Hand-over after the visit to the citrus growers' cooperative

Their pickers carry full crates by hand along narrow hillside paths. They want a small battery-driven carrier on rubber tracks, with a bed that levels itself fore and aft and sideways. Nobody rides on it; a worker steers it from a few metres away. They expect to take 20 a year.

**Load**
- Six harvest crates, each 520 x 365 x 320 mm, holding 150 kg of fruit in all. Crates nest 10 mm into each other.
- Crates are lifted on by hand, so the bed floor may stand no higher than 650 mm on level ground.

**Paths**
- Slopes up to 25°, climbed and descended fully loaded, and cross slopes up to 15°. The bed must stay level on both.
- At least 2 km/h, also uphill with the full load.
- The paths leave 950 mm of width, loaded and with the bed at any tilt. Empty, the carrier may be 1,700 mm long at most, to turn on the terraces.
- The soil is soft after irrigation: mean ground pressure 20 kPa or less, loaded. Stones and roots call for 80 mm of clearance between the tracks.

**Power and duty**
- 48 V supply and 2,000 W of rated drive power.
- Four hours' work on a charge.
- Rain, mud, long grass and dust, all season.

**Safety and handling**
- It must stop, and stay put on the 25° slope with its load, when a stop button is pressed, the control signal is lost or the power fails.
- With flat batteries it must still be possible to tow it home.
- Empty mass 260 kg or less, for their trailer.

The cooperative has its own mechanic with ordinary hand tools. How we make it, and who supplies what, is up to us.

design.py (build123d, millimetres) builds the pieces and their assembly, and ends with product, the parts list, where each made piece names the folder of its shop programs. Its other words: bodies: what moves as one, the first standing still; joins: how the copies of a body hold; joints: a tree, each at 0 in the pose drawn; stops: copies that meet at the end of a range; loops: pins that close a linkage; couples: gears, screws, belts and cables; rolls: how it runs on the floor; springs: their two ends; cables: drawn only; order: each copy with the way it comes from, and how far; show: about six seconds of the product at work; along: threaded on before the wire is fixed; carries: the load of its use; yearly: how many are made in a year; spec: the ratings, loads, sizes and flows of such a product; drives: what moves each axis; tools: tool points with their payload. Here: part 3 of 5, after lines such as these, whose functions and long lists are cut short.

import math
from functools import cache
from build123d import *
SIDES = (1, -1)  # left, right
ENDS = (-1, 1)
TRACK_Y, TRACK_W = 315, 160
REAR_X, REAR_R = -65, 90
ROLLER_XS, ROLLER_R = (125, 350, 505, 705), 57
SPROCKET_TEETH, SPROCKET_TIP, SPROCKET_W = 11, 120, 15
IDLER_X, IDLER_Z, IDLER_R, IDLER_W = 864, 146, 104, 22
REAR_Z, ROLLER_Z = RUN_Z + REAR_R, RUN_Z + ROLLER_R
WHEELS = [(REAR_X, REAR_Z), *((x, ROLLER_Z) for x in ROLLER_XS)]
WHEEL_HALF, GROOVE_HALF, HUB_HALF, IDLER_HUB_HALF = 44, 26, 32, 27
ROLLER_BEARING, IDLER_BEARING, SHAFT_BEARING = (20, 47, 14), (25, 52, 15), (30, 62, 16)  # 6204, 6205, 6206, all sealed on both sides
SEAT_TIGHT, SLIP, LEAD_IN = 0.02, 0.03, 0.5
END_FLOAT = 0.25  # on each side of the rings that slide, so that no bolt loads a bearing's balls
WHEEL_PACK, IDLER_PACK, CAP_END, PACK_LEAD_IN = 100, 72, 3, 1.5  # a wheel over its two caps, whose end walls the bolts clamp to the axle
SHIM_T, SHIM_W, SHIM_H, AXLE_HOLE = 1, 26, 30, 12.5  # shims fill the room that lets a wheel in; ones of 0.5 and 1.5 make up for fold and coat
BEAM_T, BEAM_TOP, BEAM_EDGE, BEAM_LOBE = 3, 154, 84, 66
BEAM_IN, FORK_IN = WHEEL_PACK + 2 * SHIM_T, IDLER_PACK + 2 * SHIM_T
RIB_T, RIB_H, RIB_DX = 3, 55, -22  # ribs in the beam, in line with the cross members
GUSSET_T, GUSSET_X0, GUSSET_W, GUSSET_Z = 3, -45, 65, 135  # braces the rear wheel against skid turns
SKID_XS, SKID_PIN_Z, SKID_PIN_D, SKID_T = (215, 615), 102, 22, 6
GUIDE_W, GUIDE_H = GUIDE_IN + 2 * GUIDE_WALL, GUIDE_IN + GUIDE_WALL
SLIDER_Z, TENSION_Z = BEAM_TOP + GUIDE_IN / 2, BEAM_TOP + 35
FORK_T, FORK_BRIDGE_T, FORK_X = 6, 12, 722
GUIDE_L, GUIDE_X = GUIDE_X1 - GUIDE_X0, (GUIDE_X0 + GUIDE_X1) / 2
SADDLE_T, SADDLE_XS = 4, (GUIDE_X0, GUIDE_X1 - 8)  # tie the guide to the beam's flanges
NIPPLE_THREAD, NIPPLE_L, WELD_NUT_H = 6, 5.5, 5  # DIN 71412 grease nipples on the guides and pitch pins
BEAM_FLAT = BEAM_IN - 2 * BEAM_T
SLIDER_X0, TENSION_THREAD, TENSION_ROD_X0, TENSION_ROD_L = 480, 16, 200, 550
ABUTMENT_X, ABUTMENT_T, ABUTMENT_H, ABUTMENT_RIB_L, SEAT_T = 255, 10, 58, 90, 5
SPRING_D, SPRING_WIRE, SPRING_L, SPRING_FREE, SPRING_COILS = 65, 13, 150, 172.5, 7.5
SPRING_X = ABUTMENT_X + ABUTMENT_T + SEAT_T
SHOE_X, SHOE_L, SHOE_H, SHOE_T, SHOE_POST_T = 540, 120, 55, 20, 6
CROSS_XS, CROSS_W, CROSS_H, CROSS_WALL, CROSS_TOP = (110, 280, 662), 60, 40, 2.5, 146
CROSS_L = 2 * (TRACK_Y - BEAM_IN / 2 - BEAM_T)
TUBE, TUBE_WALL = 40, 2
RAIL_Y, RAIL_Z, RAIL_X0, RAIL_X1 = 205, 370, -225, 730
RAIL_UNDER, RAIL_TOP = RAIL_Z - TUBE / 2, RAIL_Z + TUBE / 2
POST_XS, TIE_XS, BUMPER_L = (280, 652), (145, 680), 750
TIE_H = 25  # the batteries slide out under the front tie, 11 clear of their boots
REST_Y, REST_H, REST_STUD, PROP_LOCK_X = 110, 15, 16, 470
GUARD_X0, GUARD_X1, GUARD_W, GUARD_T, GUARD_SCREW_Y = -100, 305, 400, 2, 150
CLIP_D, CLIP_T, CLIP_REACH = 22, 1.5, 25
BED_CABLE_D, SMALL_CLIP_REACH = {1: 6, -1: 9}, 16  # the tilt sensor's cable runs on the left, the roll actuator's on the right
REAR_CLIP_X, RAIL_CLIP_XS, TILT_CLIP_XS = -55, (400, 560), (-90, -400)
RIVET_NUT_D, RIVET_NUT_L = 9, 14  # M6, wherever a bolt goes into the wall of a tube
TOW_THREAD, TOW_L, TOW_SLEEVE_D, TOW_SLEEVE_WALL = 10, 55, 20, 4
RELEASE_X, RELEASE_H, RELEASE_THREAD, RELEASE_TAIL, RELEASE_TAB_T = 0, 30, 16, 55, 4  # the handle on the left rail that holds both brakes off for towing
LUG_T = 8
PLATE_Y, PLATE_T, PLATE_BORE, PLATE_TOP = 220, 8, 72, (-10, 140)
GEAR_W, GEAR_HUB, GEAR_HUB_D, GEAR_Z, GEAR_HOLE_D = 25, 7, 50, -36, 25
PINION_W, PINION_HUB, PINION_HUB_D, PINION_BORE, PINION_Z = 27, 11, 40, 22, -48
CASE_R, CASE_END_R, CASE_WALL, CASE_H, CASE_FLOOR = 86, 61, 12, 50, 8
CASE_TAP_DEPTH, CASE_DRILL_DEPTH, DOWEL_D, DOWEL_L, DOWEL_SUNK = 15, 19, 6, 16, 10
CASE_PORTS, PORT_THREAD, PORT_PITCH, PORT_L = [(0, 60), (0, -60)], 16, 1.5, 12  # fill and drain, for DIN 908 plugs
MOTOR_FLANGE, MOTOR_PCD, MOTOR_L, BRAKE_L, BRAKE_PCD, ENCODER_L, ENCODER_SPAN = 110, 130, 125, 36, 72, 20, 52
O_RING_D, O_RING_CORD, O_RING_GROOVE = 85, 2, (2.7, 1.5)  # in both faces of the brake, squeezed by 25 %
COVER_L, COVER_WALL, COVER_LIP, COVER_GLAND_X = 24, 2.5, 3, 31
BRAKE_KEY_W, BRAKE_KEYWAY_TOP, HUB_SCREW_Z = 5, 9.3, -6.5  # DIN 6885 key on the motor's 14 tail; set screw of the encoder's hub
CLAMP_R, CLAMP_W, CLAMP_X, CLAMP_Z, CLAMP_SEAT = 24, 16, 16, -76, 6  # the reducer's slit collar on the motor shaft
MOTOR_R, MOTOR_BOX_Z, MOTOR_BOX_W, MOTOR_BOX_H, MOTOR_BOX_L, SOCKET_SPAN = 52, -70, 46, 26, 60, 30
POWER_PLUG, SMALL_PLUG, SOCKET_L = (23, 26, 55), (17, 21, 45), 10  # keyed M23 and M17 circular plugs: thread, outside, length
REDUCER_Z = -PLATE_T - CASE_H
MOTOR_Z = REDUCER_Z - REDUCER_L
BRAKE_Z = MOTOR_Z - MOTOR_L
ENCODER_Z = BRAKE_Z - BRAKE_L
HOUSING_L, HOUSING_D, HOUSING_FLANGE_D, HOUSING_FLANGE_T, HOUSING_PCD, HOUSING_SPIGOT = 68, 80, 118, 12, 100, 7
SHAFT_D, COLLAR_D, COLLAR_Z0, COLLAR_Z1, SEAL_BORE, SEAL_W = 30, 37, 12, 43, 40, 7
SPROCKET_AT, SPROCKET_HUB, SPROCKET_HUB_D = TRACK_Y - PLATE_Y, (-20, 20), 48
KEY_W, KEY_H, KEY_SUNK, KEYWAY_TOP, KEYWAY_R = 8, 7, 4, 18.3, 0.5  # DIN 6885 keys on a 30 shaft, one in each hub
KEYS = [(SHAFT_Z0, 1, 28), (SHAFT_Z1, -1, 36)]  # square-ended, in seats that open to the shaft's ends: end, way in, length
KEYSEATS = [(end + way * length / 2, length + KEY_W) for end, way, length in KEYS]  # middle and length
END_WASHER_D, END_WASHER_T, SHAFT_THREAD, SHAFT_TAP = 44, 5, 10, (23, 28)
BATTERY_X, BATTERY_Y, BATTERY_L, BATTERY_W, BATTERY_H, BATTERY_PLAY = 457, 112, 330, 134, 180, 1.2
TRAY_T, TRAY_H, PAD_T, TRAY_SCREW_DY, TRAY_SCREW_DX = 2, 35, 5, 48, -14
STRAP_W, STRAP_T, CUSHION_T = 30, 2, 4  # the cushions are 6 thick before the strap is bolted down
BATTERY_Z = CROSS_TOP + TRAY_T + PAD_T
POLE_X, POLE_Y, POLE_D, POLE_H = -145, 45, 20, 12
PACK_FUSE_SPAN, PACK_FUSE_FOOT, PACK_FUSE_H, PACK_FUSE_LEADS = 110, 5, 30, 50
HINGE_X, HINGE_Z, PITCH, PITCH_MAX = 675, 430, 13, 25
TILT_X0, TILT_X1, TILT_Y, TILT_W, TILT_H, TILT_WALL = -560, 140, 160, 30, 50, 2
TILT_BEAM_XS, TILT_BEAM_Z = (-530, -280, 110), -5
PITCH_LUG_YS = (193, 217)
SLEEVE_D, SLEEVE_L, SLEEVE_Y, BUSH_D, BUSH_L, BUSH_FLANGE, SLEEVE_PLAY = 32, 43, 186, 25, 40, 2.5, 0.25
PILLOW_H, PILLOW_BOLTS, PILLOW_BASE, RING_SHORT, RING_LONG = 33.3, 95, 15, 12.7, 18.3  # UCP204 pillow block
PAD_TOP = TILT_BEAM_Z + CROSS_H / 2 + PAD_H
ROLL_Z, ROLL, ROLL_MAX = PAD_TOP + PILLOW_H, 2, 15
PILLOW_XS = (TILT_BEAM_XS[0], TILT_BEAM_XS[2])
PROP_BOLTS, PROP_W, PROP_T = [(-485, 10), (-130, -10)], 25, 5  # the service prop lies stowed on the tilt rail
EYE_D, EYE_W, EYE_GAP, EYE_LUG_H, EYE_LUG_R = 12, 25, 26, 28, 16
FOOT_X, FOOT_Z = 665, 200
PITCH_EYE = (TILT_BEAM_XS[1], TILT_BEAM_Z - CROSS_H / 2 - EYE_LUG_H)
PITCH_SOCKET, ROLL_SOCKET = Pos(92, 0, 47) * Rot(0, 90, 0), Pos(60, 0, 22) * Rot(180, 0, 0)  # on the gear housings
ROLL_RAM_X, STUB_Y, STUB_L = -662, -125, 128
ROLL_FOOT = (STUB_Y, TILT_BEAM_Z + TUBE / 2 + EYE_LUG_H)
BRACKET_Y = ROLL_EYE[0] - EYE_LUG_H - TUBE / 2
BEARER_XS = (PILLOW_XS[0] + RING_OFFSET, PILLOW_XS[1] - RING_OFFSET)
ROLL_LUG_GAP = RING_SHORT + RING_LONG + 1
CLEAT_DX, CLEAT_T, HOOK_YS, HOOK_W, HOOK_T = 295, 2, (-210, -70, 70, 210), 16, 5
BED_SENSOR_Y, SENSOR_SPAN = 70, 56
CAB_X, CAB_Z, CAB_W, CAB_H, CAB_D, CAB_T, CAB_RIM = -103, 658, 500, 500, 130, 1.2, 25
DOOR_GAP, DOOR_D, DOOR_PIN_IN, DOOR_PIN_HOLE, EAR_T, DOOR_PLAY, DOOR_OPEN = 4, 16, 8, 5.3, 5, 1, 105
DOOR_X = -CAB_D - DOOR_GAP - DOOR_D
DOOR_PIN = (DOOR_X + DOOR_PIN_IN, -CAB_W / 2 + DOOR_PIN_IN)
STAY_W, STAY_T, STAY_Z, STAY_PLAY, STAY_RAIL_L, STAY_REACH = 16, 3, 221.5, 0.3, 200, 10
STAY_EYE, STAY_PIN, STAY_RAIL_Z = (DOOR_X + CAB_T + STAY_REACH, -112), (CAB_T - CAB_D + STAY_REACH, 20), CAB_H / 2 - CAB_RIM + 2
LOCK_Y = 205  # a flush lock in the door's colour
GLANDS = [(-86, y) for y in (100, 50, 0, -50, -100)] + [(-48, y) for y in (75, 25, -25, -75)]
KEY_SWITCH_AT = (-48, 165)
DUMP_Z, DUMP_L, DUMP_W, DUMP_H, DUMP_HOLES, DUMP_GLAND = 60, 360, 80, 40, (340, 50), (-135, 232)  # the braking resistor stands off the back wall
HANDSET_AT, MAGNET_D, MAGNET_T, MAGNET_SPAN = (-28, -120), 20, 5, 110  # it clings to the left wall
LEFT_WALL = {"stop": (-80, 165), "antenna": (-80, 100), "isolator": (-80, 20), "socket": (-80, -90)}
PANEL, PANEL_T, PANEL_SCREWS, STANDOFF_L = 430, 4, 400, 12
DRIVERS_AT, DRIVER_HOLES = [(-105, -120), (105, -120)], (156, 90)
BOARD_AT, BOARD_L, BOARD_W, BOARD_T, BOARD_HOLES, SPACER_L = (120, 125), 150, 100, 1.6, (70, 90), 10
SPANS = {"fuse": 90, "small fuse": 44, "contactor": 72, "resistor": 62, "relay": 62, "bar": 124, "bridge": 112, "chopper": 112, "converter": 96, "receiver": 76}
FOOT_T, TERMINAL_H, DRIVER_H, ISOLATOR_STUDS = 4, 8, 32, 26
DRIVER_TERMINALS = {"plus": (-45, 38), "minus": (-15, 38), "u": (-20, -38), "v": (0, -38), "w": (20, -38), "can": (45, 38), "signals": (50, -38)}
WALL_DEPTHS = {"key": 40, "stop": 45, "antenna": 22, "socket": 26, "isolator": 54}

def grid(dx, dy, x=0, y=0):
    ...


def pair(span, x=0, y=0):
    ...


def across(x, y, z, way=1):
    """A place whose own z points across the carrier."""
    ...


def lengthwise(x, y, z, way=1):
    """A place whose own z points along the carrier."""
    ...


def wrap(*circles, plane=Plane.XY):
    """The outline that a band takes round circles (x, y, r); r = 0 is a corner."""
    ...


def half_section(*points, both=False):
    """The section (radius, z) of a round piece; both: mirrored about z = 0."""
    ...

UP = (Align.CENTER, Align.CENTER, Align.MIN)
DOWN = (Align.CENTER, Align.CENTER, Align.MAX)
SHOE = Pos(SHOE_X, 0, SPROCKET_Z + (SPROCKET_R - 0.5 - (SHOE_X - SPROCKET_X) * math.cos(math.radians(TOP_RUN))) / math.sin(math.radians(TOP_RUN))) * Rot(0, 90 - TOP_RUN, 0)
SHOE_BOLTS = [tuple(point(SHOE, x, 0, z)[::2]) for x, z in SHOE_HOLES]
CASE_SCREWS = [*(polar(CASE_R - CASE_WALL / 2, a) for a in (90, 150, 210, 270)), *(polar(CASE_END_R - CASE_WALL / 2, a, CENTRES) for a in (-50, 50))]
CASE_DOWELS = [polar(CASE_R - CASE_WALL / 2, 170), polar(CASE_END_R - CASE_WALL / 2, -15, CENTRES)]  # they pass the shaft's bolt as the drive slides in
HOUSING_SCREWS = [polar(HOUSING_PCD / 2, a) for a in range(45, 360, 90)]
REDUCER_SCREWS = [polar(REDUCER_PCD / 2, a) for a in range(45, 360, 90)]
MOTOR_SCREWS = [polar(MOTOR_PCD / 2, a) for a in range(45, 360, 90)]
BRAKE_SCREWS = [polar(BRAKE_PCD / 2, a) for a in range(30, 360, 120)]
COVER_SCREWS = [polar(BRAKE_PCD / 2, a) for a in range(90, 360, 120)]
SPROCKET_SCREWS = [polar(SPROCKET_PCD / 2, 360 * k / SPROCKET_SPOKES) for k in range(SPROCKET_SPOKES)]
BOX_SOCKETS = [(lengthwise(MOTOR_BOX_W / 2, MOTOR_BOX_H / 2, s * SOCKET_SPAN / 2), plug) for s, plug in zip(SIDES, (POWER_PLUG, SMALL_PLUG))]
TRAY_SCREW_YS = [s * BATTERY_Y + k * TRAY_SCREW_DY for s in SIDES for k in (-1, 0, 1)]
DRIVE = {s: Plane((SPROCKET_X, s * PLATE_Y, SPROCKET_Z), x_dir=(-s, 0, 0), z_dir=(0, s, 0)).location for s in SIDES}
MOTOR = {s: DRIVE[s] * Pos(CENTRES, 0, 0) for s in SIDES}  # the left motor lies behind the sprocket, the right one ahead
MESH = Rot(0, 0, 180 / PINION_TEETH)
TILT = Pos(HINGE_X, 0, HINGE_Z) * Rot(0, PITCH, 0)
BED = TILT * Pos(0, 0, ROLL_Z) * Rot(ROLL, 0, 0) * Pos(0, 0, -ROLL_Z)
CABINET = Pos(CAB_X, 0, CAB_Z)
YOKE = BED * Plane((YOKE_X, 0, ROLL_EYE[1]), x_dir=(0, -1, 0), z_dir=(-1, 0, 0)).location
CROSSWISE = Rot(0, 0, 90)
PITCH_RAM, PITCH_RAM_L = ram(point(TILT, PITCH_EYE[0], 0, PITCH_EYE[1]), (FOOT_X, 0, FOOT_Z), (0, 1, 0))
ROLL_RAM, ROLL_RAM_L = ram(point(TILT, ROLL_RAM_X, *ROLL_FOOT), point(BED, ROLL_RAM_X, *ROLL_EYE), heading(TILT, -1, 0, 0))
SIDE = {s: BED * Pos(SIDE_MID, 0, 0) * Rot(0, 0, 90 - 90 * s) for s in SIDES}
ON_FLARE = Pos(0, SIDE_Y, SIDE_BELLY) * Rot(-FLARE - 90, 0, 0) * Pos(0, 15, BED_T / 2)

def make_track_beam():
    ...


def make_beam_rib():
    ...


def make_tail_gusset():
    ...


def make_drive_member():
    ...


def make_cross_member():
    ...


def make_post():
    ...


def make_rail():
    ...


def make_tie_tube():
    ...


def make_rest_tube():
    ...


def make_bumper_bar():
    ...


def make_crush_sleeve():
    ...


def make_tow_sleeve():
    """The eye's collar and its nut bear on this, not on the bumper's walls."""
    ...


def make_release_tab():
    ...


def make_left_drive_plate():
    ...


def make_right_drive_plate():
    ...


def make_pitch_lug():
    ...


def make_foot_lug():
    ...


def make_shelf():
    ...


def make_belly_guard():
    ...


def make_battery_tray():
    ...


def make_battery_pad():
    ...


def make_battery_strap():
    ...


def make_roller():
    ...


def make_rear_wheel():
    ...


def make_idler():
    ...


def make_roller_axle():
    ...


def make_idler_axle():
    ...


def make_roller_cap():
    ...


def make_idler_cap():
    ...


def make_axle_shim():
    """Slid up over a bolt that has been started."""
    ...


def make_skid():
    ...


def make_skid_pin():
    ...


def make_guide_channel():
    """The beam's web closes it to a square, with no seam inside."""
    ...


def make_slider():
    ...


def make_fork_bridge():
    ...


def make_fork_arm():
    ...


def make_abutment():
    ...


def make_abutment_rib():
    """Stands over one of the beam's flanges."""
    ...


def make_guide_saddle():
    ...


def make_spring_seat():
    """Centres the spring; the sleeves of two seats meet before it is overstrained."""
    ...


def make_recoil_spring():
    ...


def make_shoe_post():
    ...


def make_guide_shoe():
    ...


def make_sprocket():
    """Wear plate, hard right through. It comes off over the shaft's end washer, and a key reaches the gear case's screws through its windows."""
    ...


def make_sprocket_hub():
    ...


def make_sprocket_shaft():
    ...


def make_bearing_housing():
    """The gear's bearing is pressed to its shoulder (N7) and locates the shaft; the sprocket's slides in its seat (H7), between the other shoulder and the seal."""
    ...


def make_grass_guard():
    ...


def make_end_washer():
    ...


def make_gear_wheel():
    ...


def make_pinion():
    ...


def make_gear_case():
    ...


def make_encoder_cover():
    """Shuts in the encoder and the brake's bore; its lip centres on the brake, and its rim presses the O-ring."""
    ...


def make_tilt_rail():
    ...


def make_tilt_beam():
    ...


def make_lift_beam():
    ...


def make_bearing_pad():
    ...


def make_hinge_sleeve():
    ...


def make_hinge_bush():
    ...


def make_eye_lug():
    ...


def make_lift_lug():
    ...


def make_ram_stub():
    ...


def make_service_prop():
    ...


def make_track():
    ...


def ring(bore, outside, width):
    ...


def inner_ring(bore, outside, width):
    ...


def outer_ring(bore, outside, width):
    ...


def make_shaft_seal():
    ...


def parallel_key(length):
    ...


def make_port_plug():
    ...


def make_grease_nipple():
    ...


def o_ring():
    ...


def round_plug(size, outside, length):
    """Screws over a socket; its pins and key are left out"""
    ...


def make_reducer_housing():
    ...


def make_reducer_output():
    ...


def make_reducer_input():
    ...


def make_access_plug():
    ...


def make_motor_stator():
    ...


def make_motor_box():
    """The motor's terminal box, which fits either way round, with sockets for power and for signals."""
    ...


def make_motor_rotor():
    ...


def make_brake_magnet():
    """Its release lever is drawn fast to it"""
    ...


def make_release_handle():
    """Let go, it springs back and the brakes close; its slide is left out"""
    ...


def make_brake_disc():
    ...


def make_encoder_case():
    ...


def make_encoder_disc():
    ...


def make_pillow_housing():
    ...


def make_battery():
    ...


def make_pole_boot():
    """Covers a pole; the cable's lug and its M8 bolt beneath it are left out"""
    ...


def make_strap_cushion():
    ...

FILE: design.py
@cache
def make_pack_fuse():
    with BuildPart() as holder:
        with BuildSketch():
            RectangleRounded(PACK_FUSE_SPAN + 18, 32, 5)
            with Locations(*pair(PACK_FUSE_SPAN)):
                Circle(3.5, mode=Mode.SUBTRACT)
        extrude(amount=PACK_FUSE_FOOT)
        with BuildSketch():
            RectangleRounded(PACK_FUSE_SPAN - 24, 32, 5)
        extrude(amount=PACK_FUSE_H)
        with Locations(*((x, y, PACK_FUSE_H) for x, y in pair(PACK_FUSE_LEADS))):
            Cylinder(8, TERMINAL_H, align=UP)
    return holder.part


@cache
def tube_plug(w, h, wall):
    with BuildPart() as plug:
        with BuildSketch(Plane.YZ):
            RectangleRounded(w, h, 2 * wall)
        extrude(amount=3)
        with BuildSketch(Plane.YZ):
            RectangleRounded(w - 2 * wall + 0.06, h - 2 * wall + 0.06, wall)
            RectangleRounded(w - 2 * wall - 4, h - 2 * wall - 4, 1, mode=Mode.SUBTRACT)
        extrude(amount=-12)
    return plug.part


@cache
def make_rest_pad():
    with BuildPart() as pad:
        revolve(half_section((0, -REST_STUD), (3, -REST_STUD), (3, 0), (15, 0), (13, REST_H), (0, REST_H)), Axis.Z)
    return pad.part


@cache
def p_clip(d, reach):
    with BuildPart() as clip:
        with Locations(across(reach, 0, CLIP_T + d / 2)):
            Cylinder(d / 2 + CLIP_T, 15)
            Hole(d / 2)
        with Locations((-8, 0)):
            Box(reach + 8, 15, CLIP_T, align=(Align.MIN, Align.CENTER, Align.MIN))
        Hole(3.2)
    return clip.part


@cache
def make_tow_eye():
    with BuildPart() as eye:
        revolve(half_section((0, -TOW_L), (TOW_THREAD / 2, -TOW_L), (TOW_THREAD / 2, 0), (12.5, 0), (11, 8), (0, 8)), Axis.Z)
        with Locations(across(0, 0, 22)):
            Torus(17.5, 5)
    return eye.part


def footed(span, width):
    """The mounting foot of a small module, with its two holes for M4."""
    with BuildSketch() as foot:
        RectangleRounded(span + 14, width, 4)
        with Locations(*pair(span)):
            Circle(2.25, mode=Mode.SUBTRACT)
    return foot.sketch


@cache
def make_motor_driver():
    with BuildPart() as driver:
        with BuildSketch():
            RectangleRounded(DRIVER_HOLES[0] + 14, DRIVER_HOLES[1] + 20, 5)
            with Locations(*grid(*DRIVER_HOLES)):
                Circle(2.25, mode=Mode.SUBTRACT)
        extrude(amount=FOOT_T)
        Box(138, 106, DRIVER_H, align=UP)
        with Locations((0, 0, DRIVER_H)):
            with GridLocations(12, 0, 11, 1):
                Box(3, 44, TERMINAL_H, align=UP)
            with Locations(*(DRIVER_TERMINALS[name] for name in ("plus", "minus", "u", "v", "w"))):
                Cylinder(6, TERMINAL_H, align=UP)
            with Locations(DRIVER_TERMINALS["can"], DRIVER_TERMINALS["signals"]):
                Box(22, 12, TERMINAL_H, align=UP)
    return driver.part


@cache
def module(span, width, height, studs=(), sockets=()):
    """A cased unit on a foot, with studs and keyed sockets on top."""
    with BuildPart() as unit:
        extrude(footed(span, width), FOOT_T)
        with BuildSketch():
            RectangleRounded(span - 14, width, 4)
        extrude(amount=height)
        if studs:
            with Locations(*((x, y, height) for x, y in studs)):
                Cylinder(5, TERMINAL_H, align=UP)
        if sockets:
            with Locations(*((x, y, height) for x, y in sockets)):
                Box(14, 10, TERMINAL_H, align=UP)
    return unit.part


BAR_STUDS = tuple((x, 0) for x in (-44, -22, 0, 22, 44))
MODULES = {"fuse": (SPANS["fuse"], 30, 28, ((-25, 0), (25, 0))),
           "small fuse": (SPANS["small fuse"], 16, 18, ((-9, 0), (9, 0))),
           "contactor": (SPANS["contactor"], 54, 52, ((-16, 0), (16, 0)), ((0, 19),)),
           "resistor": (SPANS["resistor"], 18, 16, ((-16, 0), (16, 0))),
           "relay": (SPANS["relay"], 22, 24, ((-16, 0), (16, 0)), ((0, 0),)),
           "chopper": (SPANS["chopper"], 36, 30, ((-40, 8), (-40, -8)), ((0, 0), (36, 0))),
           "bar": (SPANS["bar"], 24, 18, BAR_STUDS),
           "bridge": (SPANS["bridge"], 70, 26, ((-38, 14), (-38, -14)), ((0, 24), (5, -24), (35, -24))),
           "converter": (SPANS["converter"], 64, 30, ((-28, 14), (-28, -14)), ((28, 0),)),
           "receiver": (SPANS["receiver"], 44, 20, ((-20, 0),), ((18, -10), (18, 10))),
           "sensor": (SENSOR_SPAN, 40, 18, (), ((0, 0),))}


@cache
def panel_unit(front, behind):
    """A control for a 22 mm hole; z = 0 is the panel's outer face, front its outline (radius, z) outside."""
    with BuildPart() as unit:
        revolve(half_section((0, -behind), (9.5, -behind), (9.5, -16), (11, -16), (11, 0), *front), Axis.Z)
    return unit.part


@cache
def make_key_switch():
    with BuildPart() as switch:
        add(panel_unit(((15, 0), (15, 5), (12, 9), (0, 9)), WALL_DEPTHS["key"]))
        extrude(wrap((0, 24, 11), (-5, 8, 0), (5, 8, 0), plane=Plane.YZ), 1.5, both=True)  # the key
        with Locations((0, -14, 28)):
            Torus(11, 1)
        extrude(wrap((-30, 26, 10), (-62, 26, 3), plane=Plane.YZ), 1.2, both=True)  # the spare hangs from its ring
    return switch.part


@cache
def make_braking_resistor():
    """An aluminium-clad bar inside a slotted guard."""
    length = DUMP_HOLES[0] - 30
    with BuildPart() as resistor:
        Box(length, DUMP_W, DUMP_H, align=UP)
        Box(length - 3, DUMP_W - 3, DUMP_H - 1.5, align=UP, mode=Mode.SUBTRACT)
        with Locations((0, 0, DUMP_H / 2)):
            with GridLocations(12, 0, 21, 1):
                Box(6, DUMP_W, DUMP_H - 16, mode=Mode.SUBTRACT)
        Box(length - 20, DUMP_W - 24, DUMP_H - 12, align=UP)
        Box(DUMP_L, DUMP_W, FOOT_T, align=UP)
        with Locations(across(DUMP_GLAND[0] - 5, DUMP_W / 2, DUMP_H / 2)):
            Cylinder(8, TERMINAL_H, align=UP)
        with Locations(*grid(*DUMP_HOLES)):
            Hole(3.3)
    return resistor.part


@cache
def make_handset():
    with BuildPart() as handset:
        with BuildSketch():
            RectangleRounded(50, 165, 12)
        extrude(amount=32)
        fillet(handset.edges().group_by(Axis.Z)[-1], 5)
        with Locations((0, -55, 32)):
            Cylinder(14, 14, align=UP)  # stop button
        with Locations((0, -10, 32), (0, 30, 32)):
            Cone(10, 5, 14, align=UP)  # thumb sticks
        with Locations(*((0, e * MAGNET_SPAN / 2) for e in ENDS)):
            Cylinder(MAGNET_D / 2 + 0.05, MAGNET_T, align=UP, mode=Mode.SUBTRACT)
    return handset.part


@cache
def make_magnet():
    with BuildPart() as magnet:
        Cylinder(MAGNET_D / 2, MAGNET_T, align=UP)
        chamfer(magnet.edges().filter_by(GeomType.CIRCLE), 0.2)
    return magnet.part


@cache
def make_isolator():
    back = TERMINAL_H - WALL_DEPTHS["isolator"]
    with BuildPart() as switch:
        revolve(half_section((0, back), (24, back), (24, -CAB_T), (11, -CAB_T), (11, 14), (7, 14), (7, 22), (0, 22)), Axis.Z)
        with Locations((0, 0, 22)):
            Box(18, 7, 18, align=UP)
        with Locations(*((0, s * ISOLATOR_STUDS / 2, back) for s in ENDS)):
            Cylinder(5, TERMINAL_H, align=DOWN)
    return switch.part


@cache
def make_gland():
    with BuildPart() as gland:
        with BuildSketch():
            RegularPolygon(12, 6, major_radius=False)
        extrude(amount=5)
        revolve(half_section((0, -9), (10, -9), (10, 8), (12, 8), (12, 22), (8.5, 27), (0, 27)), Axis.Z)
        Hole(6)
    return gland.part


@cache
def make_cover_gland():
    with BuildPart() as gland:
        with BuildSketch():
            RegularPolygon(7.5, 6, major_radius=False)
        extrude(amount=3.5)
        revolve(half_section((0, -8), (6, -8), (6, 6), (7.5, 6), (7.5, 16), (5, 20), (0, 20)), Axis.Z)
        Hole(2.1)
    return gland.part


@cache
def make_lock_body():
    with BuildPart() as body:
        revolve(half_section((7.05, -18), (11, -18), (11, 0), (14, 0), (13, 2), (8.5, 2), (8.5, -2), (7.05, -2)), Axis.Z)
    return body.part


LOCK_GRIP = DOOR_D + DOOR_GAP + CAB_T


@cache
def make_lock_barrel():
    with BuildPart() as barrel:
        revolve(half_section((0, 2), (8.4, 2), (8.4, -1.9), (7, -1.9), (7, -18.1), (9, -18.1), (9, -LOCK_GRIP), (0, -LOCK_GRIP)), Axis.Z)
        with Locations((0, 0, -LOCK_GRIP)):
            Box(8, 8, 2.8, align=DOWN)
        with Locations((0, 0, -LOCK_GRIP - 2.8)):
            Hole(2.5, 11)
        with Locations((0, 0, 2)):
            Box(2.4, 14, 5, mode=Mode.SUBTRACT)
    return barrel.part


@cache
def make_lock_cam():
    with BuildPart() as cam:
        extrude(wrap((0, 0, 10), (0, 27, 8)), -3)
        Box(8.05, 8.05, 10, mode=Mode.SUBTRACT)
    return cam.part


@cache
def make_door_seal():
    """As it sits with the door locked: 27 high when free, squeezed by 30 %. Its hollow is left out"""
    with BuildPart() as seal:
        with BuildSketch(Plane.YZ):
            RectangleRounded(CAB_W - 16, CAB_H - 16, 16)
            RectangleRounded(CAB_W - 2 * CAB_RIM + 4, CAB_H - 2 * CAB_RIM + 4, 2, mode=Mode.SUBTRACT)
        extrude(amount=DOOR_D + DOOR_GAP - CAB_T)
    return seal.part


@cache
def make_standoff():
    """Blind, so that the cabinet's back stays tight."""
    with BuildPart() as standoff:
        Cylinder(4.36, STANDOFF_L, align=UP)
        with Locations((0, 0, STANDOFF_L)):
            Hole(3, STANDOFF_L - 2)
    return standoff.part


@cache
def make_board_spacer():
    with BuildPart() as spacer:
        with BuildSketch():
            RegularPolygon(2.75, 6, major_radius=False)
        extrude(amount=SPACER_L)
        Cylinder(1.5, 6, align=DOWN)
        with Locations((0, 0, SPACER_L)):
            Hole(1.5, 7)
    return spacer.part


# ---------------------------------------------------------------- fasteners

HEX = {5: (8, 3.5), 6: (10, 4), 8: (13, 5.3), 10: (16, 6.4), 12: (18, 7.5)}  # ISO 4017: across flats, head
CAP = {3: (5.5, 2.5), 5: (8.5, 4), 6: (10, 5), 8: (13, 6)}  # ISO 4762: head, key
DOMED = {"pan 3": (5.6, 2.4), "pan 4": (8, 3.1), "pan 5": (9.5, 3.7), "button 5": (9.5, 2.75), "button 6": (10.5, 3.3)}  # ISO 7045, ISO 7380
WASHER = {6: (6.4, 12, 1.6), 8: (8.4, 16, 1.6), 10: (10.5, 20, 2), 12: (13, 24, 2.5)}  # ISO 7089
NUT_16, THIN_NUT_16 = 14.8, 8


def shank(d, length):
    return half_section((0, 0), (0, -length), (0.4 * d, -length), (d / 2, 0.1 * d - length), (d / 2, 0))


@cache
def hex_bolt(d, length):
    flats, head = HEX[d]
    with BuildPart() as bolt:
        with BuildSketch():
            RegularPolygon(flats / 2, 6, major_radius=False)
        extrude(amount=head)
        revolve(half_section((0, 0), (flats, 0), (flats, head - 0.29 * flats), (flats / 2, head), (0, head)), Axis.Z, mode=Mode.INTERSECT)
        revolve(shank(d, length), Axis.Z)
    return bolt.part


@cache
def cap_screw(d, length):
    head, key = CAP[d]
    with BuildPart() as screw:
        Cylinder(head / 2, d, align=UP)
        revolve(shank(d, length), Axis.Z)
        with BuildSketch(Plane.XY.offset(d)):
            RegularPolygon(key / 2, 6, major_radius=False)
        extrude(amount=-0.55 * d, mode=Mode.SUBTRACT)
    return screw.part


@cache
def domed_screw(kind, d, length):
    head, high = DOMED[f"{kind} {d}"]
    with BuildPart() as screw:
        Cylinder(head / 2, high, align=UP)
        fillet(screw.edges().sort_by(Axis.Z)[-1], 0.7 * high)
        revolve(shank(d, length), Axis.Z)
        with BuildSketch(Plane.XY.offset(high)):
            if kind == "button":
                RegularPolygon(d / 3, 6, major_radius=False)
            else:
                Rectangle(0.8 * d, 0.2 * d)
                Rectangle(0.2 * d, 0.8 * d)
        extrude(amount=-0.6 * high, mode=Mode.SUBTRACT)
    return screw.part


@cache
def nut(d, flats, height, collar=0):
    with BuildPart() as part:
        with BuildSketch():
            RegularPolygon(flats / 2, 6, major_radius=False)
        extrude(amount=height)
        if collar:
            Cylinder(0.46 * flats, height + collar, align=UP)
        Hole(d / 2)
    return part.part


@cache
def rod(d, length, align=DOWN):
    with BuildPart() as part:
        Cylinder(d / 2, length, align=align)
        chamfer(part.edges().filter_by(GeomType.CIRCLE), 0.5)
    return part.part


@cache
def make_rivet_nut():
    r = RIVET_NUT_D / 2
    with BuildPart() as part:
        revolve(half_section((3, 0), (r + 0.04, 0), (r + 0.04, -5), (r - 0.1, -6), (r - 0.1, -RIVET_NUT_L), (3, -RIVET_NUT_L)), Axis.Z)
    return part.part


@cache
def make_e_clip():
    with BuildPart() as clip:
        with BuildSketch():
            Circle(9.25)
            Circle(4.5, mode=Mode.SUBTRACT)
            Rectangle(10, 7.6, align=(Align.MIN, Align.CENTER), mode=Mode.SUBTRACT)
        extrude(amount=1.1)
    return clip.part


# ---------------------------------------------------------------- places of the copies

FLIP = Rot(180, 0, 0)
BEAM_OUT, FORK_OUT = BEAM_IN / 2 + BEAM_T, FORK_IN / 2 + FORK_T
WHEEL_AT = [(x, s * TRACK_Y, z) for s in SIDES for x, z in WHEELS]
IDLER_AT = [(IDLER_X, s * TRACK_Y, IDLER_Z) for s in SIDES]
SKID_PIN_AT = [(x, s * TRACK_Y, SKID_PIN_Z) for s in SIDES for x in SKID_XS]


def both_faces(centres, out):
    """For each axle, the places `out` from its middle: first toward +y, then toward -y."""
    return [across(x, y + e * out, z, e) for x, y, z in centres for e in SIDES]


def on_rod(side, x, way=1):
    return lengthwise(x, side * TRACK_Y, TENSION_Z, way)


def on_slider(side, x):
    return lengthwise(x, side * TRACK_Y, SLIDER_Z)


AXLE_ENDS = both_faces(WHEEL_AT + SKID_PIN_AT, BEAM_OUT) + both_faces(IDLER_AT, FORK_OUT)
SHIM_AT = [(x, y + e * (pack + SHIM_T) / 2, z) for centres, pack in ((WHEEL_AT + SKID_PIN_AT, WHEEL_PACK), (IDLER_AT, IDLER_PACK)) for x, y, z in centres for e in SIDES]
GUIDE_NUTS = [across(GUIDE_X, s * (TRACK_Y + GUIDE_W / 2), SLIDER_Z, s) for s in SIDES]
BOXES = {s: MOTOR[s] * Pos(0, MOTOR_R + 0.5, MOTOR_Z + MOTOR_BOX_Z) * Rot(0, 90 - 90 * s, 0) for s in SIDES}  # all sockets face the cabinet
POWER_PLUGS, SIGNAL_PLUGS = ([BOXES[s] * place * Pos(0, 0, 0.5) for s in SIDES] for place, _ in BOX_SOCKETS)
RAM_PLUGS = [place * Pos(0, 0, 0.5) for place in (PITCH_RAM * PITCH_SOCKET, ROLL_RAM * ROLL_SOCKET)]
COVER_GLANDS = [MOTOR[s] * Pos(COVER_GLAND_X, 0, ENCODER_Z - COVER_L) * FLIP for s in SIDES]
O_RING_PROUD = O_RING_GROOVE[1] - O_RING_CORD / 2
RELEASE = across(RELEASE_X, RAIL_Y + RELEASE_TAB_T / 2, RAIL_TOP + RELEASE_H)
FRONT_EYE = across(CROSS_XS[2] + CROSS_W / 2 + EYE_LUG_H, 0, CROSS_TOP - CROSS_H / 2, -1) * Rot(0, 0, -90)  # takes a shackle, to tow the carrier nose uphill
SHAFT_ENDS = [place for s in SIDES for place in (DRIVE[s] * Pos(0, 0, GEAR_Z) * FLIP, DRIVE[s] * Pos(0, 0, SPROCKET_AT + SPROCKET_HUB[1]))]
SHAFT_BEARINGS = [DRIVE[s] * Pos(0, 0, z) for s in SIDES for z in (COLLAR_Z0 - SHAFT_BEARING[2], COLLAR_Z1)]
SHOE_SCREWS = [across(x, s * (TRACK_Y + SHOE_T / 2), z, s) for s in SIDES for x, z in SHOE_BOLTS]
PITCH_PINS = [Plane((HINGE_X, s * (PITCH_LUG_YS[1] + LUG_T / 2), HINGE_Z), x_dir=(-s, 0, 0), z_dir=(0, s, 0)).location for s in SIDES]
ROLL_PINS = [BED * Plane((x + e * (ROLL_LUG_GAP / 2 + LUG_T), 0, ROLL_Z), x_dir=(0, -e, 0), z_dir=(e, 0, 0)).location for x, e in zip(BEARER_XS, ENDS)]
PILLOW_SCREWS = [TILT * Pos(x, s * PILLOW_BOLTS / 2, PAD_TOP + PILLOW_BASE) for x in PILLOW_XS for s in SIDES]
EYE_LUG_AT = (EYE_GAP + LUG_T) / 2
EYES = [PITCH_RAM * across(0, 0, 0, -1), PITCH_RAM * across(0, 0, PITCH_RAM_L, -1), ROLL_RAM * across(0, 0, 0), ROLL_RAM * across(0, 0, ROLL_RAM_L)]
CLEVIS_PINS = [eye * Pos(0, 0, EYE_GAP / 2 + LUG_T) for eye in EYES]
PROP_Y = -TILT_Y - TILT_W / 2
CLEATS = [SIDE[s] * Pos(e * CLEAT_DX, 0, 0) * ON_FLARE for s in SIDES for e in ENDS]
BRACKET = YOKE * Pos(-BRACKET_Y, 0, 0)
CAB_UNDER = CAB_Z - CAB_H / 2
WALL = {name: CABINET * across(x, CAB_W / 2, z) for name, (x, z) in LEFT_WALL.items()}
WALL["key"] = CABINET * across(KEY_SWITCH_AT[0], -CAB_W / 2, KEY_SWITCH_AT[1], -1)
WALL["lock"] = CABINET * lengthwise(DOOR_X, LOCK_Y, 0, -1)
HANDSET = CABINET * across(HANDSET_AT[0], CAB_W / 2, HANDSET_AT[1])
INSIDE = Pos(0, 0, -CAB_T) * FLIP
GLAND_AT = [*(Pos(CAB_X + x, y, CAB_UNDER) * FLIP for x, y in GLANDS), CABINET * lengthwise(0, *DUMP_GLAND)]

DUMP = CABINET * Plane((STANDOFF_L - CAB_T, 0, DUMP_Z), x_dir=(0, 1, 0), z_dir=(1, 0, 0)).location
DOOR_PINS = [CABINET * Pos(*DOOR_PIN, CAB_H / 2), CABINET * Pos(*DOOR_PIN, -CAB_H / 2) * FLIP]
STAY_RAILS = [CABINET * Pos(*STAY_EYE, STAY_Z - STAY_T - STAY_PLAY / 2) * FLIP, CABINET * Pos(*STAY_PIN, STAY_RAIL_Z)]
STAY_SCREW = CABINET * Pos(*STAY_EYE, STAY_Z + (STAY_T + STAY_PLAY) / 2)
FRICTION = [CABINET * Pos(*STAY_PIN, STAY_Z + s * STAY_T / 2) * Rot(90 - 90 * s, 0, 0) for s in SIDES]  # above the stay, and below
TRAY_Z, GUARD_Z = CROSS_TOP + TRAY_T, CROSS_TOP - CROSS_H
TRAY_XS = [x + TRAY_SCREW_DX for x in CROSS_XS[1:]]
KEY_AT = [[DRIVE[s] * Pos(SHAFT_D / 2 - KEY_SUNK, 0, z) for s in SIDES] for z, _ in KEYSEATS]
POLE_AT = [Pos(BATTERY_X + POLE_X, s * BATTERY_Y + e * POLE_Y, BATTERY_Z + BATTERY_H) for s in SIDES for e in SIDES]  # plus, minus; plus, minus
PACK_FUSE = lengthwise(TIE_XS[0] + TUBE / 2, 0, RAIL_Z) * CROSSWISE
PACK_FUSE_BOLTS = [PACK_FUSE * Pos(*at) for at in pair(PACK_FUSE_SPAN)]
REST_PADS = [Pos(TIE_XS[0], s * REST_Y, RAIL_TOP) for s in SIDES]
BUNDLE_CLIPS = [Pos(TIE_XS[0], s * REST_Y, RAIL_UNDER) * Rot(0, 0, 90 * s) * FLIP for s in SIDES]
REAR_CLIPS = [Pos(REAR_CLIP_X, s * RAIL_Y, RAIL_UNDER) * Rot(0, 0, -90 * s) * FLIP for s in SIDES]
RAIL_CLIPS = {s: [Pos(x, s * RAIL_Y, RAIL_TOP) * Rot(0, 0, -90 * s) for x in RAIL_CLIP_XS] for s in SIDES}
TILT_CLIPS = {s: [TILT * Pos(x, s * TILT_Y, TILT_H / 2) * Rot(0, 0, -90 * s) for x in TILT_CLIP_XS] for s in SIDES}
CLIPS = [*BUNDLE_CLIPS, *(place for clips in (RAIL_CLIPS, TILT_CLIPS) for s in SIDES for place in clips[s])]
GUARD_BOLTS = [Pos(x, s * GUARD_SCREW_Y, GUARD_Z) * FLIP for x in CROSS_XS[:2] for s in SIDES]
RIVET_NUTS = [*CLIPS, *REST_PADS, *PACK_FUSE_BOLTS, *GUARD_BOLTS, *(Pos(x, y, CROSS_TOP) for x in TRAY_XS for y in TRAY_SCREW_YS), *REAR_CLIPS]

if __name__ == "__main__":
    assembly = Compound(children=[
        *[Pos(0, s * TRACK_Y, 0) * make_track_beam() for s in SIDES],  # Track beam
        *[Pos(x + RIB_DX, s * TRACK_Y, BEAM_TOP - BEAM_T) * make_beam_rib() for s in SIDES for x in CROSS_XS[1:]],  # Beam rib
        *[Pos(0, s * CROSS_L / 2, GUSSET_Z) * Rot(90 - 90 * s, 0, 0) * make_tail_gusset() for s in SIDES],  # Tail gusset
        Pos(CROSS_XS[0], 0, CROSS_TOP - CROSS_H / 2) * CROSSWISE * make_drive_member(),  # Drive member-1
        *[Pos(x, 0, CROSS_TOP - CROSS_H / 2) * CROSSWISE * make_cross_member() for x in CROSS_XS[1:]],  # Cross member
        *[Pos(x, s * RAIL_Y, CROSS_TOP) * Rot(0, 0, 90 + 90 * s) * Rot(0, -90, 0) * make_post() for s in SIDES for x in POST_XS],  # Post
        *[Pos(RAIL_X0, s * RAIL_Y, RAIL_Z) * make_rail() for s in SIDES],  # Rail
        Pos(TIE_XS[0], 0, RAIL_Z) * CROSSWISE * make_rest_tube(),  # Rest tube-1
        Pos(TIE_XS[1], 0, RAIL_TOP - TIE_H / 2) * CROSSWISE * make_tie_tube(),  # Tie tube-1
        Pos(RAIL_X0 - TUBE / 2, 0, RAIL_Z) * CROSSWISE * make_bumper_bar(),  # Bumper bar-1
        DRIVE[1] * make_left_drive_plate(),  # Left drive plate-1
        DRIVE[-1] * make_right_drive_plate(),  # Right drive plate-1
        *[across(HINGE_X, s * y, HINGE_Z, -1) * make_pitch_lug() for s in SIDES for y in PITCH_LUG_YS],  # Pitch lug
        *[across(FOOT_X, s * EYE_LUG_AT, FOOT_Z, -1) * make_foot_lug() for s in SIDES],  # Foot lug
        Pos(CAB_X, 0, RAIL_TOP) * make_shelf(),  # Shelf-1
        Pos(RELEASE_X, RAIL_Y, RAIL_TOP + RELEASE_H) * make_release_tab(),  # Release tab-1
        RELEASE * make_release_handle(),  # Release handle-1
        RELEASE * Pos(0, 0, -RELEASE_TAB_T) * FLIP * nut(RELEASE_THREAD, 24, THIN_NUT_16),  # Handle nut-1
        *[Pos(GUIDE_X, s * TRACK_Y, BEAM_TOP) * Rot(0, 0, 90 - 90 * s) * make_guide_channel() for s in SIDES],  # Guide channel
        *[place * nut(NIPPLE_THREAD, 11, WELD_NUT_H) for place in GUIDE_NUTS],  # Weld nut
        *[place * Pos(0, 0, WELD_NUT_H) * make_grease_nipple() for place in GUIDE_NUTS],  # Grease nipple
        *[Pos(x, s * TRACK_Y, BEAM_TOP) * make_guide_saddle() for s in SIDES for x in SADDLE_XS],  # Guide saddle
        *[Pos(ABUTMENT_X, s * TRACK_Y, BEAM_TOP) * make_abutment() for s in SIDES],  # Abutment
        *[Pos(ABUTMENT_X + ABUTMENT_T, s * TRACK_Y + e * (BEAM_FLAT - SADDLE_T) / 2, BEAM_TOP) * make_abutment_rib() for s in SIDES for e in SIDES],  # Abutment rib
        *[Pos(0, s * (TRACK_Y - (SHOE_T + SHOE_POST_T) / 2), 0) * make_shoe_post() for s in SIDES],  # Shoe post
        *[Pos(RAIL_X1, s * RAIL_Y, RAIL_Z) * tube_plug(TUBE, TUBE, TUBE_WALL) for s in SIDES],  # Tube plug
        *[Pos(RAIL_X0 - TUBE / 2, s * BUMPER_L / 2, RAIL_Z) * Rot(0, 0, 90 * s) * tube_plug(TUBE, TUBE, TUBE_WALL) for s in SIDES],  # Tube plug
        lengthwise(RAIL_X0 - TUBE, 0, RAIL_Z, -1) * make_tow_eye(),  # Tow eye-1
        lengthwise(RAIL_X0 - TUBE, 0, RAIL_Z) * make_tow_sleeve(),  # Tow sleeve-1
        lengthwise(RAIL_X0, 0, RAIL_Z) * nut(TOW_THREAD, 16, 8.4, 3),  # Lock nut M10-1
        *[place * make_rivet_nut() for place in RIVET_NUTS],  # Rivet nut
        *[place * make_rest_pad() for place in REST_PADS],  # Rest pad
        *[place * p_clip(CLIP_D, CLIP_REACH) for place in BUNDLE_CLIPS + REAR_CLIPS],  # Bundle clip
        *[place * p_clip(BED_CABLE_D[1], SMALL_CLIP_REACH) for place in RAIL_CLIPS[1] + TILT_CLIPS[1]],  # Sensor cable clip
        *[place * p_clip(BED_CABLE_D[-1], SMALL_CLIP_REACH) for place in RAIL_CLIPS[-1] + TILT_CLIPS[-1]],  # Actuator cable clip
        *[place * Pos(0, 0, CLIP_T) * hex_bolt(6, 16) for place in CLIPS + REAR_CLIPS],  # Clip bolt

        *[across(x, s * TRACK_Y, ROLLER_Z) * make_roller() for s in SIDES for x in ROLLER_XS],  # Roller
        *[across(REAR_X, s * TRACK_Y, REAR_Z) * make_rear_wheel() for s in SIDES],  # Rear wheel
        *[across(*at) * make_roller_axle() for at in WHEEL_AT],  # Roller axle
        *[place * inner_ring(*ROLLER_BEARING) for place in both_faces(WHEEL_AT, HUB_HALF - ROLLER_BEARING[2])],  # Roller bearing inner
        *[place * outer_ring(*ROLLER_BEARING) for place in both_faces(WHEEL_AT, HUB_HALF - ROLLER_BEARING[2])],  # Roller bearing outer
        *[place * make_roller_cap() for place in both_faces(WHEEL_AT, HUB_HALF + END_FLOAT)],  # Roller cap
        *[Pos(0, s * TRACK_Y, 0) * make_skid() for s in SIDES],  # Skid
        *[across(*at) * make_skid_pin() for at in SKID_PIN_AT],  # Skid pin
        *[across(*at) * make_idler() for at in IDLER_AT],  # Idler
        *[across(*at) * make_idler_axle() for at in IDLER_AT],  # Idler axle
        *[place * inner_ring(*IDLER_BEARING) for place in both_faces(IDLER_AT, IDLER_HUB_HALF - IDLER_BEARING[2])],  # Idler bearing inner
        *[place * outer_ring(*IDLER_BEARING) for place in both_faces(IDLER_AT, IDLER_HUB_HALF - IDLER_BEARING[2])],  # Idler bearing outer
        *[place * make_idler_cap() for place in both_faces(IDLER_AT, IDLER_HUB_HALF + END_FLOAT)],  # Idler cap
        *[Pos(*at) * make_axle_shim() for at in SHIM_AT],  # Axle shim
        *[place * ring(*WASHER[12]) for place in AXLE_ENDS],  # Axle washer
        *[place * Pos(0, 0, WASHER[12][2]) * hex_bolt(12, 25) for place in AXLE_ENDS],  # Axle bolt
        *[Pos(SLIDER_X0, s * TRACK_Y, SLIDER_Z) * make_slider() for s in SIDES],  # Slider
        *[on_slider(s, FORK_X) * make_fork_bridge() for s in SIDES],  # Fork bridge
        *[Pos(x, y + e * (FORK_IN + FORK_T) / 2, z) * make_fork_arm() for x, y, z in IDLER_AT for e in SIDES],  # Fork arm
        *[on_rod(s, TENSION_ROD_X0 + TENSION_ROD_L) * rod(TENSION_THREAD, TENSION_ROD_L) for s in SIDES],  # Tension rod
        *[on_rod(s, x, way) * make_spring_seat() for s in SIDES for x, way in ((SPRING_X - SEAT_T, 1), (SPRING_X + SPRING_L + SEAT_T, -1))],  # Spring seat
        *[on_rod(s, SPRING_X) * make_recoil_spring() for s in SIDES],  # Recoil spring
        *[on_rod(s, x) * nut(16, 24, NUT_16) for s in SIDES for x in (ABUTMENT_X - NUT_16, SPRING_X + SPRING_L + SEAT_T)],  # Tension nut
        *[on_rod(s, x, -1) * nut(16, 24, THIN_NUT_16) for s in SIDES for x in (ABUTMENT_X - NUT_16, FORK_X + FORK_BRIDGE_T + THIN_NUT_16)],  # Jam nut
        *[Pos(0, s * TRACK_Y, 0) * SHOE * Rot(90, 0, 0) * make_guide_shoe() for s in SIDES],  # Guide shoe
        *[place * ring(*WASHER[8]) for place in SHOE_SCREWS],  # Shoe washer
        *[place * Pos(0, 0, WASHER[8][2]) * hex_bolt(8, 40) for place in SHOE_SCREWS],  # Shoe bolt
        *[place * Pos(0, 0, -SHOE_T - SHOE_POST_T) * FLIP * nut(8, 13, 6.8, 2.4) for place in SHOE_SCREWS],  # Lock nut M8
        *[Pos(0, s * TRACK_Y, 0) * make_track() for s in SIDES],  # Track

        *[DRIVE[s] * make_bearing_housing() for s in SIDES],  # Bearing housing
        *[DRIVE[s] * Pos(x, y, HOUSING_FLANGE_T) * cap_screw(8, 20) for s in SIDES for x, y in HOUSING_SCREWS],  # Housing screw
        *[DRIVE[s] * make_sprocket_shaft() for s in SIDES],  # Sprocket shaft
        *[place * inner_ring(*SHAFT_BEARING) for place in SHAFT_BEARINGS],  # Shaft bearing inner
        *[place * outer_ring(*SHAFT_BEARING) for place in SHAFT_BEARINGS],  # Shaft bearing outer
        *[DRIVE[s] * Pos(0, 0, COLLAR_Z1 + SHAFT_BEARING[2] + END_FLOAT) * make_shaft_seal() for s in SIDES],  # Shaft seal
        *[DRIVE[s] * Pos(0, 0, COLLAR_Z1 + SHAFT_BEARING[2]) * make_grass_guard() for s in SIDES],  # Grass guard
        *[place * parallel_key(KEYS[0][2]) for place in KEY_AT[0]],  # Gear key
        *[place * parallel_key(KEYS[1][2]) for place in KEY_AT[1]],  # Sprocket key
        *[DRIVE[s] * Pos(0, 0, SPROCKET_AT) * make_sprocket() for s in SIDES],  # Sprocket
        *[DRIVE[s] * Pos(0, 0, SPROCKET_AT) * make_sprocket_hub() for s in SIDES],  # Sprocket hub
        *[DRIVE[s] * Pos(x, y, SPROCKET_AT + SPROCKET_W / 2) * cap_screw(8, 25) for s in SIDES for x, y in SPROCKET_SCREWS],  # Sprocket screw
        *[DRIVE[s] * Pos(0, 0, GEAR_Z) * make_gear_wheel() for s in SIDES],  # Gear wheel
        *[place * make_end_washer() for place in SHAFT_ENDS],  # End washer
        *[place * Pos(0, 0, END_WASHER_T) * hex_bolt(10, 25) for place in SHAFT_ENDS],  # Shaft bolt
        *[DRIVE[s] * Pos(0, 0, -PLATE_T) * make_gear_case() for s in SIDES],  # Gear case
        *[DRIVE[s] * Pos(x, y, REDUCER_Z) * FLIP * make_port_plug() for s in SIDES for x, y in CASE_PORTS],  # Port plug
        *[DRIVE[s] * Pos(x, y, -PLATE_T - DOWEL_SUNK) * rod(DOWEL_D, DOWEL_L, UP) for s in SIDES for x, y in CASE_DOWELS],  # Dowel
        *[DRIVE[s] * Pos(x, y, 0) * cap_screw(6, 20) for s in SIDES for x, y in CASE_SCREWS],  # Case screw
        *[MOTOR[s] * Pos(0, 0, PINION_Z) * MESH * make_pinion() for s in SIDES],  # Pinion
        *[MOTOR[s] * MESH * across(0, (PINION_BORE - SLIP) / 2 + 8, PINION_Z + PINION_HUB / 2) * rod(5, 8) for s in SIDES],  # Set screw
        *[MOTOR[s] * Pos(0, 0, REDUCER_Z) * make_reducer_housing() for s in SIDES],  # Reducer housing
        *[MOTOR[s] * Pos(0, 0, REDUCER_Z) * MESH * make_reducer_output() for s in SIDES],  # Reducer output
        *[MOTOR[s] * Pos(0, 0, REDUCER_Z) * make_reducer_input() for s in SIDES],  # Reducer input
        *[MOTOR[s] * across(CLAMP_X, CLAMP_SEAT, REDUCER_Z + CLAMP_Z) * cap_screw(5, 16) for s in SIDES],  # Collar screw
        *[MOTOR[s] * across(CLAMP_X, MOTOR_FLANGE / 2, REDUCER_Z + CLAMP_Z) * make_access_plug() for s in SIDES],  # Access plug
        *[MOTOR[s] * Pos(x, y, REDUCER_Z + CASE_FLOOR) * cap_screw(6, 20) for s in SIDES for x, y in REDUCER_SCREWS],  # Reducer screw
        *[MOTOR[s] * Pos(0, 0, MOTOR_Z) * make_motor_stator() for s in SIDES],  # Motor stator
        *[MOTOR[s] * Pos(0, 0, MOTOR_Z) * make_motor_rotor() for s in SIDES],  # Motor rotor
        *[BOXES[s] * make_motor_box() for s in SIDES],  # Motor box
        *[place * round_plug(*POWER_PLUG) for place in POWER_PLUGS],  # Power plug
        *[place * round_plug(*SMALL_PLUG) for place in SIGNAL_PLUGS],  # Signal plug
        *[MOTOR[s] * Pos(x, y, MOTOR_Z - 10) * FLIP * cap_screw(8, 20) for s in SIDES for x, y in MOTOR_SCREWS],  # Motor screw
        *[MOTOR[s] * Pos(0, 0, BRAKE_Z) * make_brake_magnet() for s in SIDES],  # Brake magnet
        *[MOTOR[s] * Pos(0, 0, BRAKE_Z) * make_brake_disc() for s in SIDES],  # Brake disc
        *[MOTOR[s] * Pos(x, y, ENCODER_Z) * FLIP * cap_screw(5, 45) for s in SIDES for x, y in BRAKE_SCREWS],  # Brake screw
        *[MOTOR[s] * Pos(0, 0, ENCODER_Z) * make_encoder_case() for s in SIDES],  # Encoder case
        *[MOTOR[s] * Pos(0, 0, ENCODER_Z) * make_encoder_disc() for s in SIDES],  # Encoder disc
        *[MOTOR[s] * Pos(x, y, ENCODER_Z - 2) * FLIP * cap_screw(3, 8) for s in SIDES for x, y in pair(ENCODER_SPAN)],  # Encoder screw
        *[MOTOR[s] * across(0, 7.99, ENCODER_Z + HUB_SCREW_Z) * rod(3, 4) for s in SIDES],  # Hub screw
        *[MOTOR[s] * Pos(0, 0, z) * o_ring() for s in SIDES for z in (BRAKE_Z - O_RING_PROUD, ENCODER_Z + O_RING_PROUD)],  # O-ring
        *[MOTOR[s] * Pos(0, 0, ENCODER_Z) * make_encoder_cover() for s in SIDES],  # Encoder cover
        *[MOTOR[s] * Pos(x, y, ENCODER_Z - COVER_L) * FLIP * domed_screw("pan", 4, 30) for s in SIDES for x, y in COVER_SCREWS],  # Cover screw
        *[place * make_cover_gland() for place in COVER_GLANDS],  # Cover gland
        *[place * Pos(0, 0, -COVER_WALL) * FLIP * nut(12, 15, 4) for place in COVER_GLANDS],  # Cover gland nut

        Pos(0, 0, GUARD_Z) * make_belly_guard(),  # Belly guard-1
        *[place * Pos(0, 0, GUARD_T) * hex_bolt(6, 16) for place in GUARD_BOLTS],  # Guard bolt
        *[Pos(BATTERY_X, s * BATTERY_Y, CROSS_TOP) * make_battery_tray() for s in SIDES],  # Battery tray
        *[Pos(x, s * BATTERY_Y + e * TRAY_SCREW_DY, TRAY_Z) * hex_bolt(6, 16) for s in SIDES for x in TRAY_XS for e in ENDS],  # Tray bolt
        *[Pos(BATTERY_X, s * BATTERY_Y, TRAY_Z) * make_battery_pad() for s in SIDES],  # Battery pad
        *[Pos(BATTERY_X, s * BATTERY_Y, BATTERY_Z) * make_battery() for s in SIDES],  # Battery
        *[Pos(BATTERY_X, s * BATTERY_Y, TRAY_Z) * make_battery_strap() for s in SIDES],  # Battery strap
        *[Pos(x, y, BATTERY_Z + BATTERY_H) * make_strap_cushion() for s in SIDES for x, y in pair(BATTERY_L - STRAP_W - 8, BATTERY_X, s * BATTERY_Y)],  # Strap cushion
        *[Pos(x, s * BATTERY_Y, TRAY_Z + STRAP_T) * hex_bolt(6, 16) for s in SIDES for x in TRAY_XS],  # Strap bolt
        *[place * make_pole_boot() for place in POLE_AT],  # Pole boot
        PACK_FUSE * make_pack_fuse(),  # Pack fuse-1
        *[place * Pos(0, 0, PACK_FUSE_FOOT) * hex_bolt(6, 20) for place in PACK_FUSE_BOLTS],  # Fuse bolt

        *[TILT * Pos(0, s * TILT_Y, 0) * make_tilt_rail() for s in SIDES],  # Tilt rail
        *[TILT * Pos(x, 0, TILT_BEAM_Z) * CROSSWISE * make_tilt_beam() for x in PILLOW_XS],  # Tilt beam
        TILT * Pos(PITCH_EYE[0], 0, TILT_BEAM_Z) * CROSSWISE * make_lift_beam(),  # Lift beam-1
        *[TILT * Pos(x, 0, PAD_TOP) * make_bearing_pad() for x in PILLOW_XS],  # Bearing pad
        *[TILT * across(0, s * SLEEVE_Y, 0, s) * make_hinge_sleeve() for s in SIDES],  # Hinge sleeve
        *[TILT * across(0, s * SLEEVE_Y, 0, s) * make_hinge_bush() for s in SIDES],  # Hinge bush
        TILT * Pos(TILT_X0 - STUB_L, STUB_Y, TILT_BEAM_Z) * make_ram_stub(),  # Ram stub-1
        *[TILT * across(PITCH_EYE[0], s * EYE_LUG_AT, PITCH_EYE[1]) * make_lift_lug() for s in SIDES],  # Lift lug
        *[TILT * lengthwise(ROLL_RAM_X + e * EYE_LUG_AT, *ROLL_FOOT) * Rot(0, 0, 90) * make_eye_lug() for e in ENDS],  # Eye lug
        TILT * Pos(TILT_X0 - STUB_L, STUB_Y, TILT_BEAM_Z) * Rot(0, 0, 180) * tube_plug(TUBE, TUBE, TUBE_WALL),  # Tube plug-5
        *[TILT * Pos(x, s * TILT_Y, 0) * Rot(0, 0, turn) * tube_plug(TILT_W, TILT_H, TILT_WALL) for x, turn in ((TILT_X0, 180), (TILT_X1, 0)) for s in SIDES],  # Tilt rail plug
        TILT * Pos(0, PROP_Y - PROP_T / 2, 0) * make_service_prop(),  # Service prop-1
        *[TILT * across(x, PROP_Y - PROP_T, z, -1) * hex_bolt(8, 60) for x, z in PROP_BOLTS],  # Prop bolt
        *[TILT * across(x, PROP_Y, z) * make_crush_sleeve() for x, z in PROP_BOLTS],  # Crush sleeve
        *[TILT * across(x, PROP_Y + TUBE, z) * nut(8, 13, 6.8, 2.4) for x, z in PROP_BOLTS],  # Lock nut M8
        *[TILT * Pos(x, 0, ROLL_Z) * make_pillow_housing() for x in PILLOW_XS],  # Pillow housing
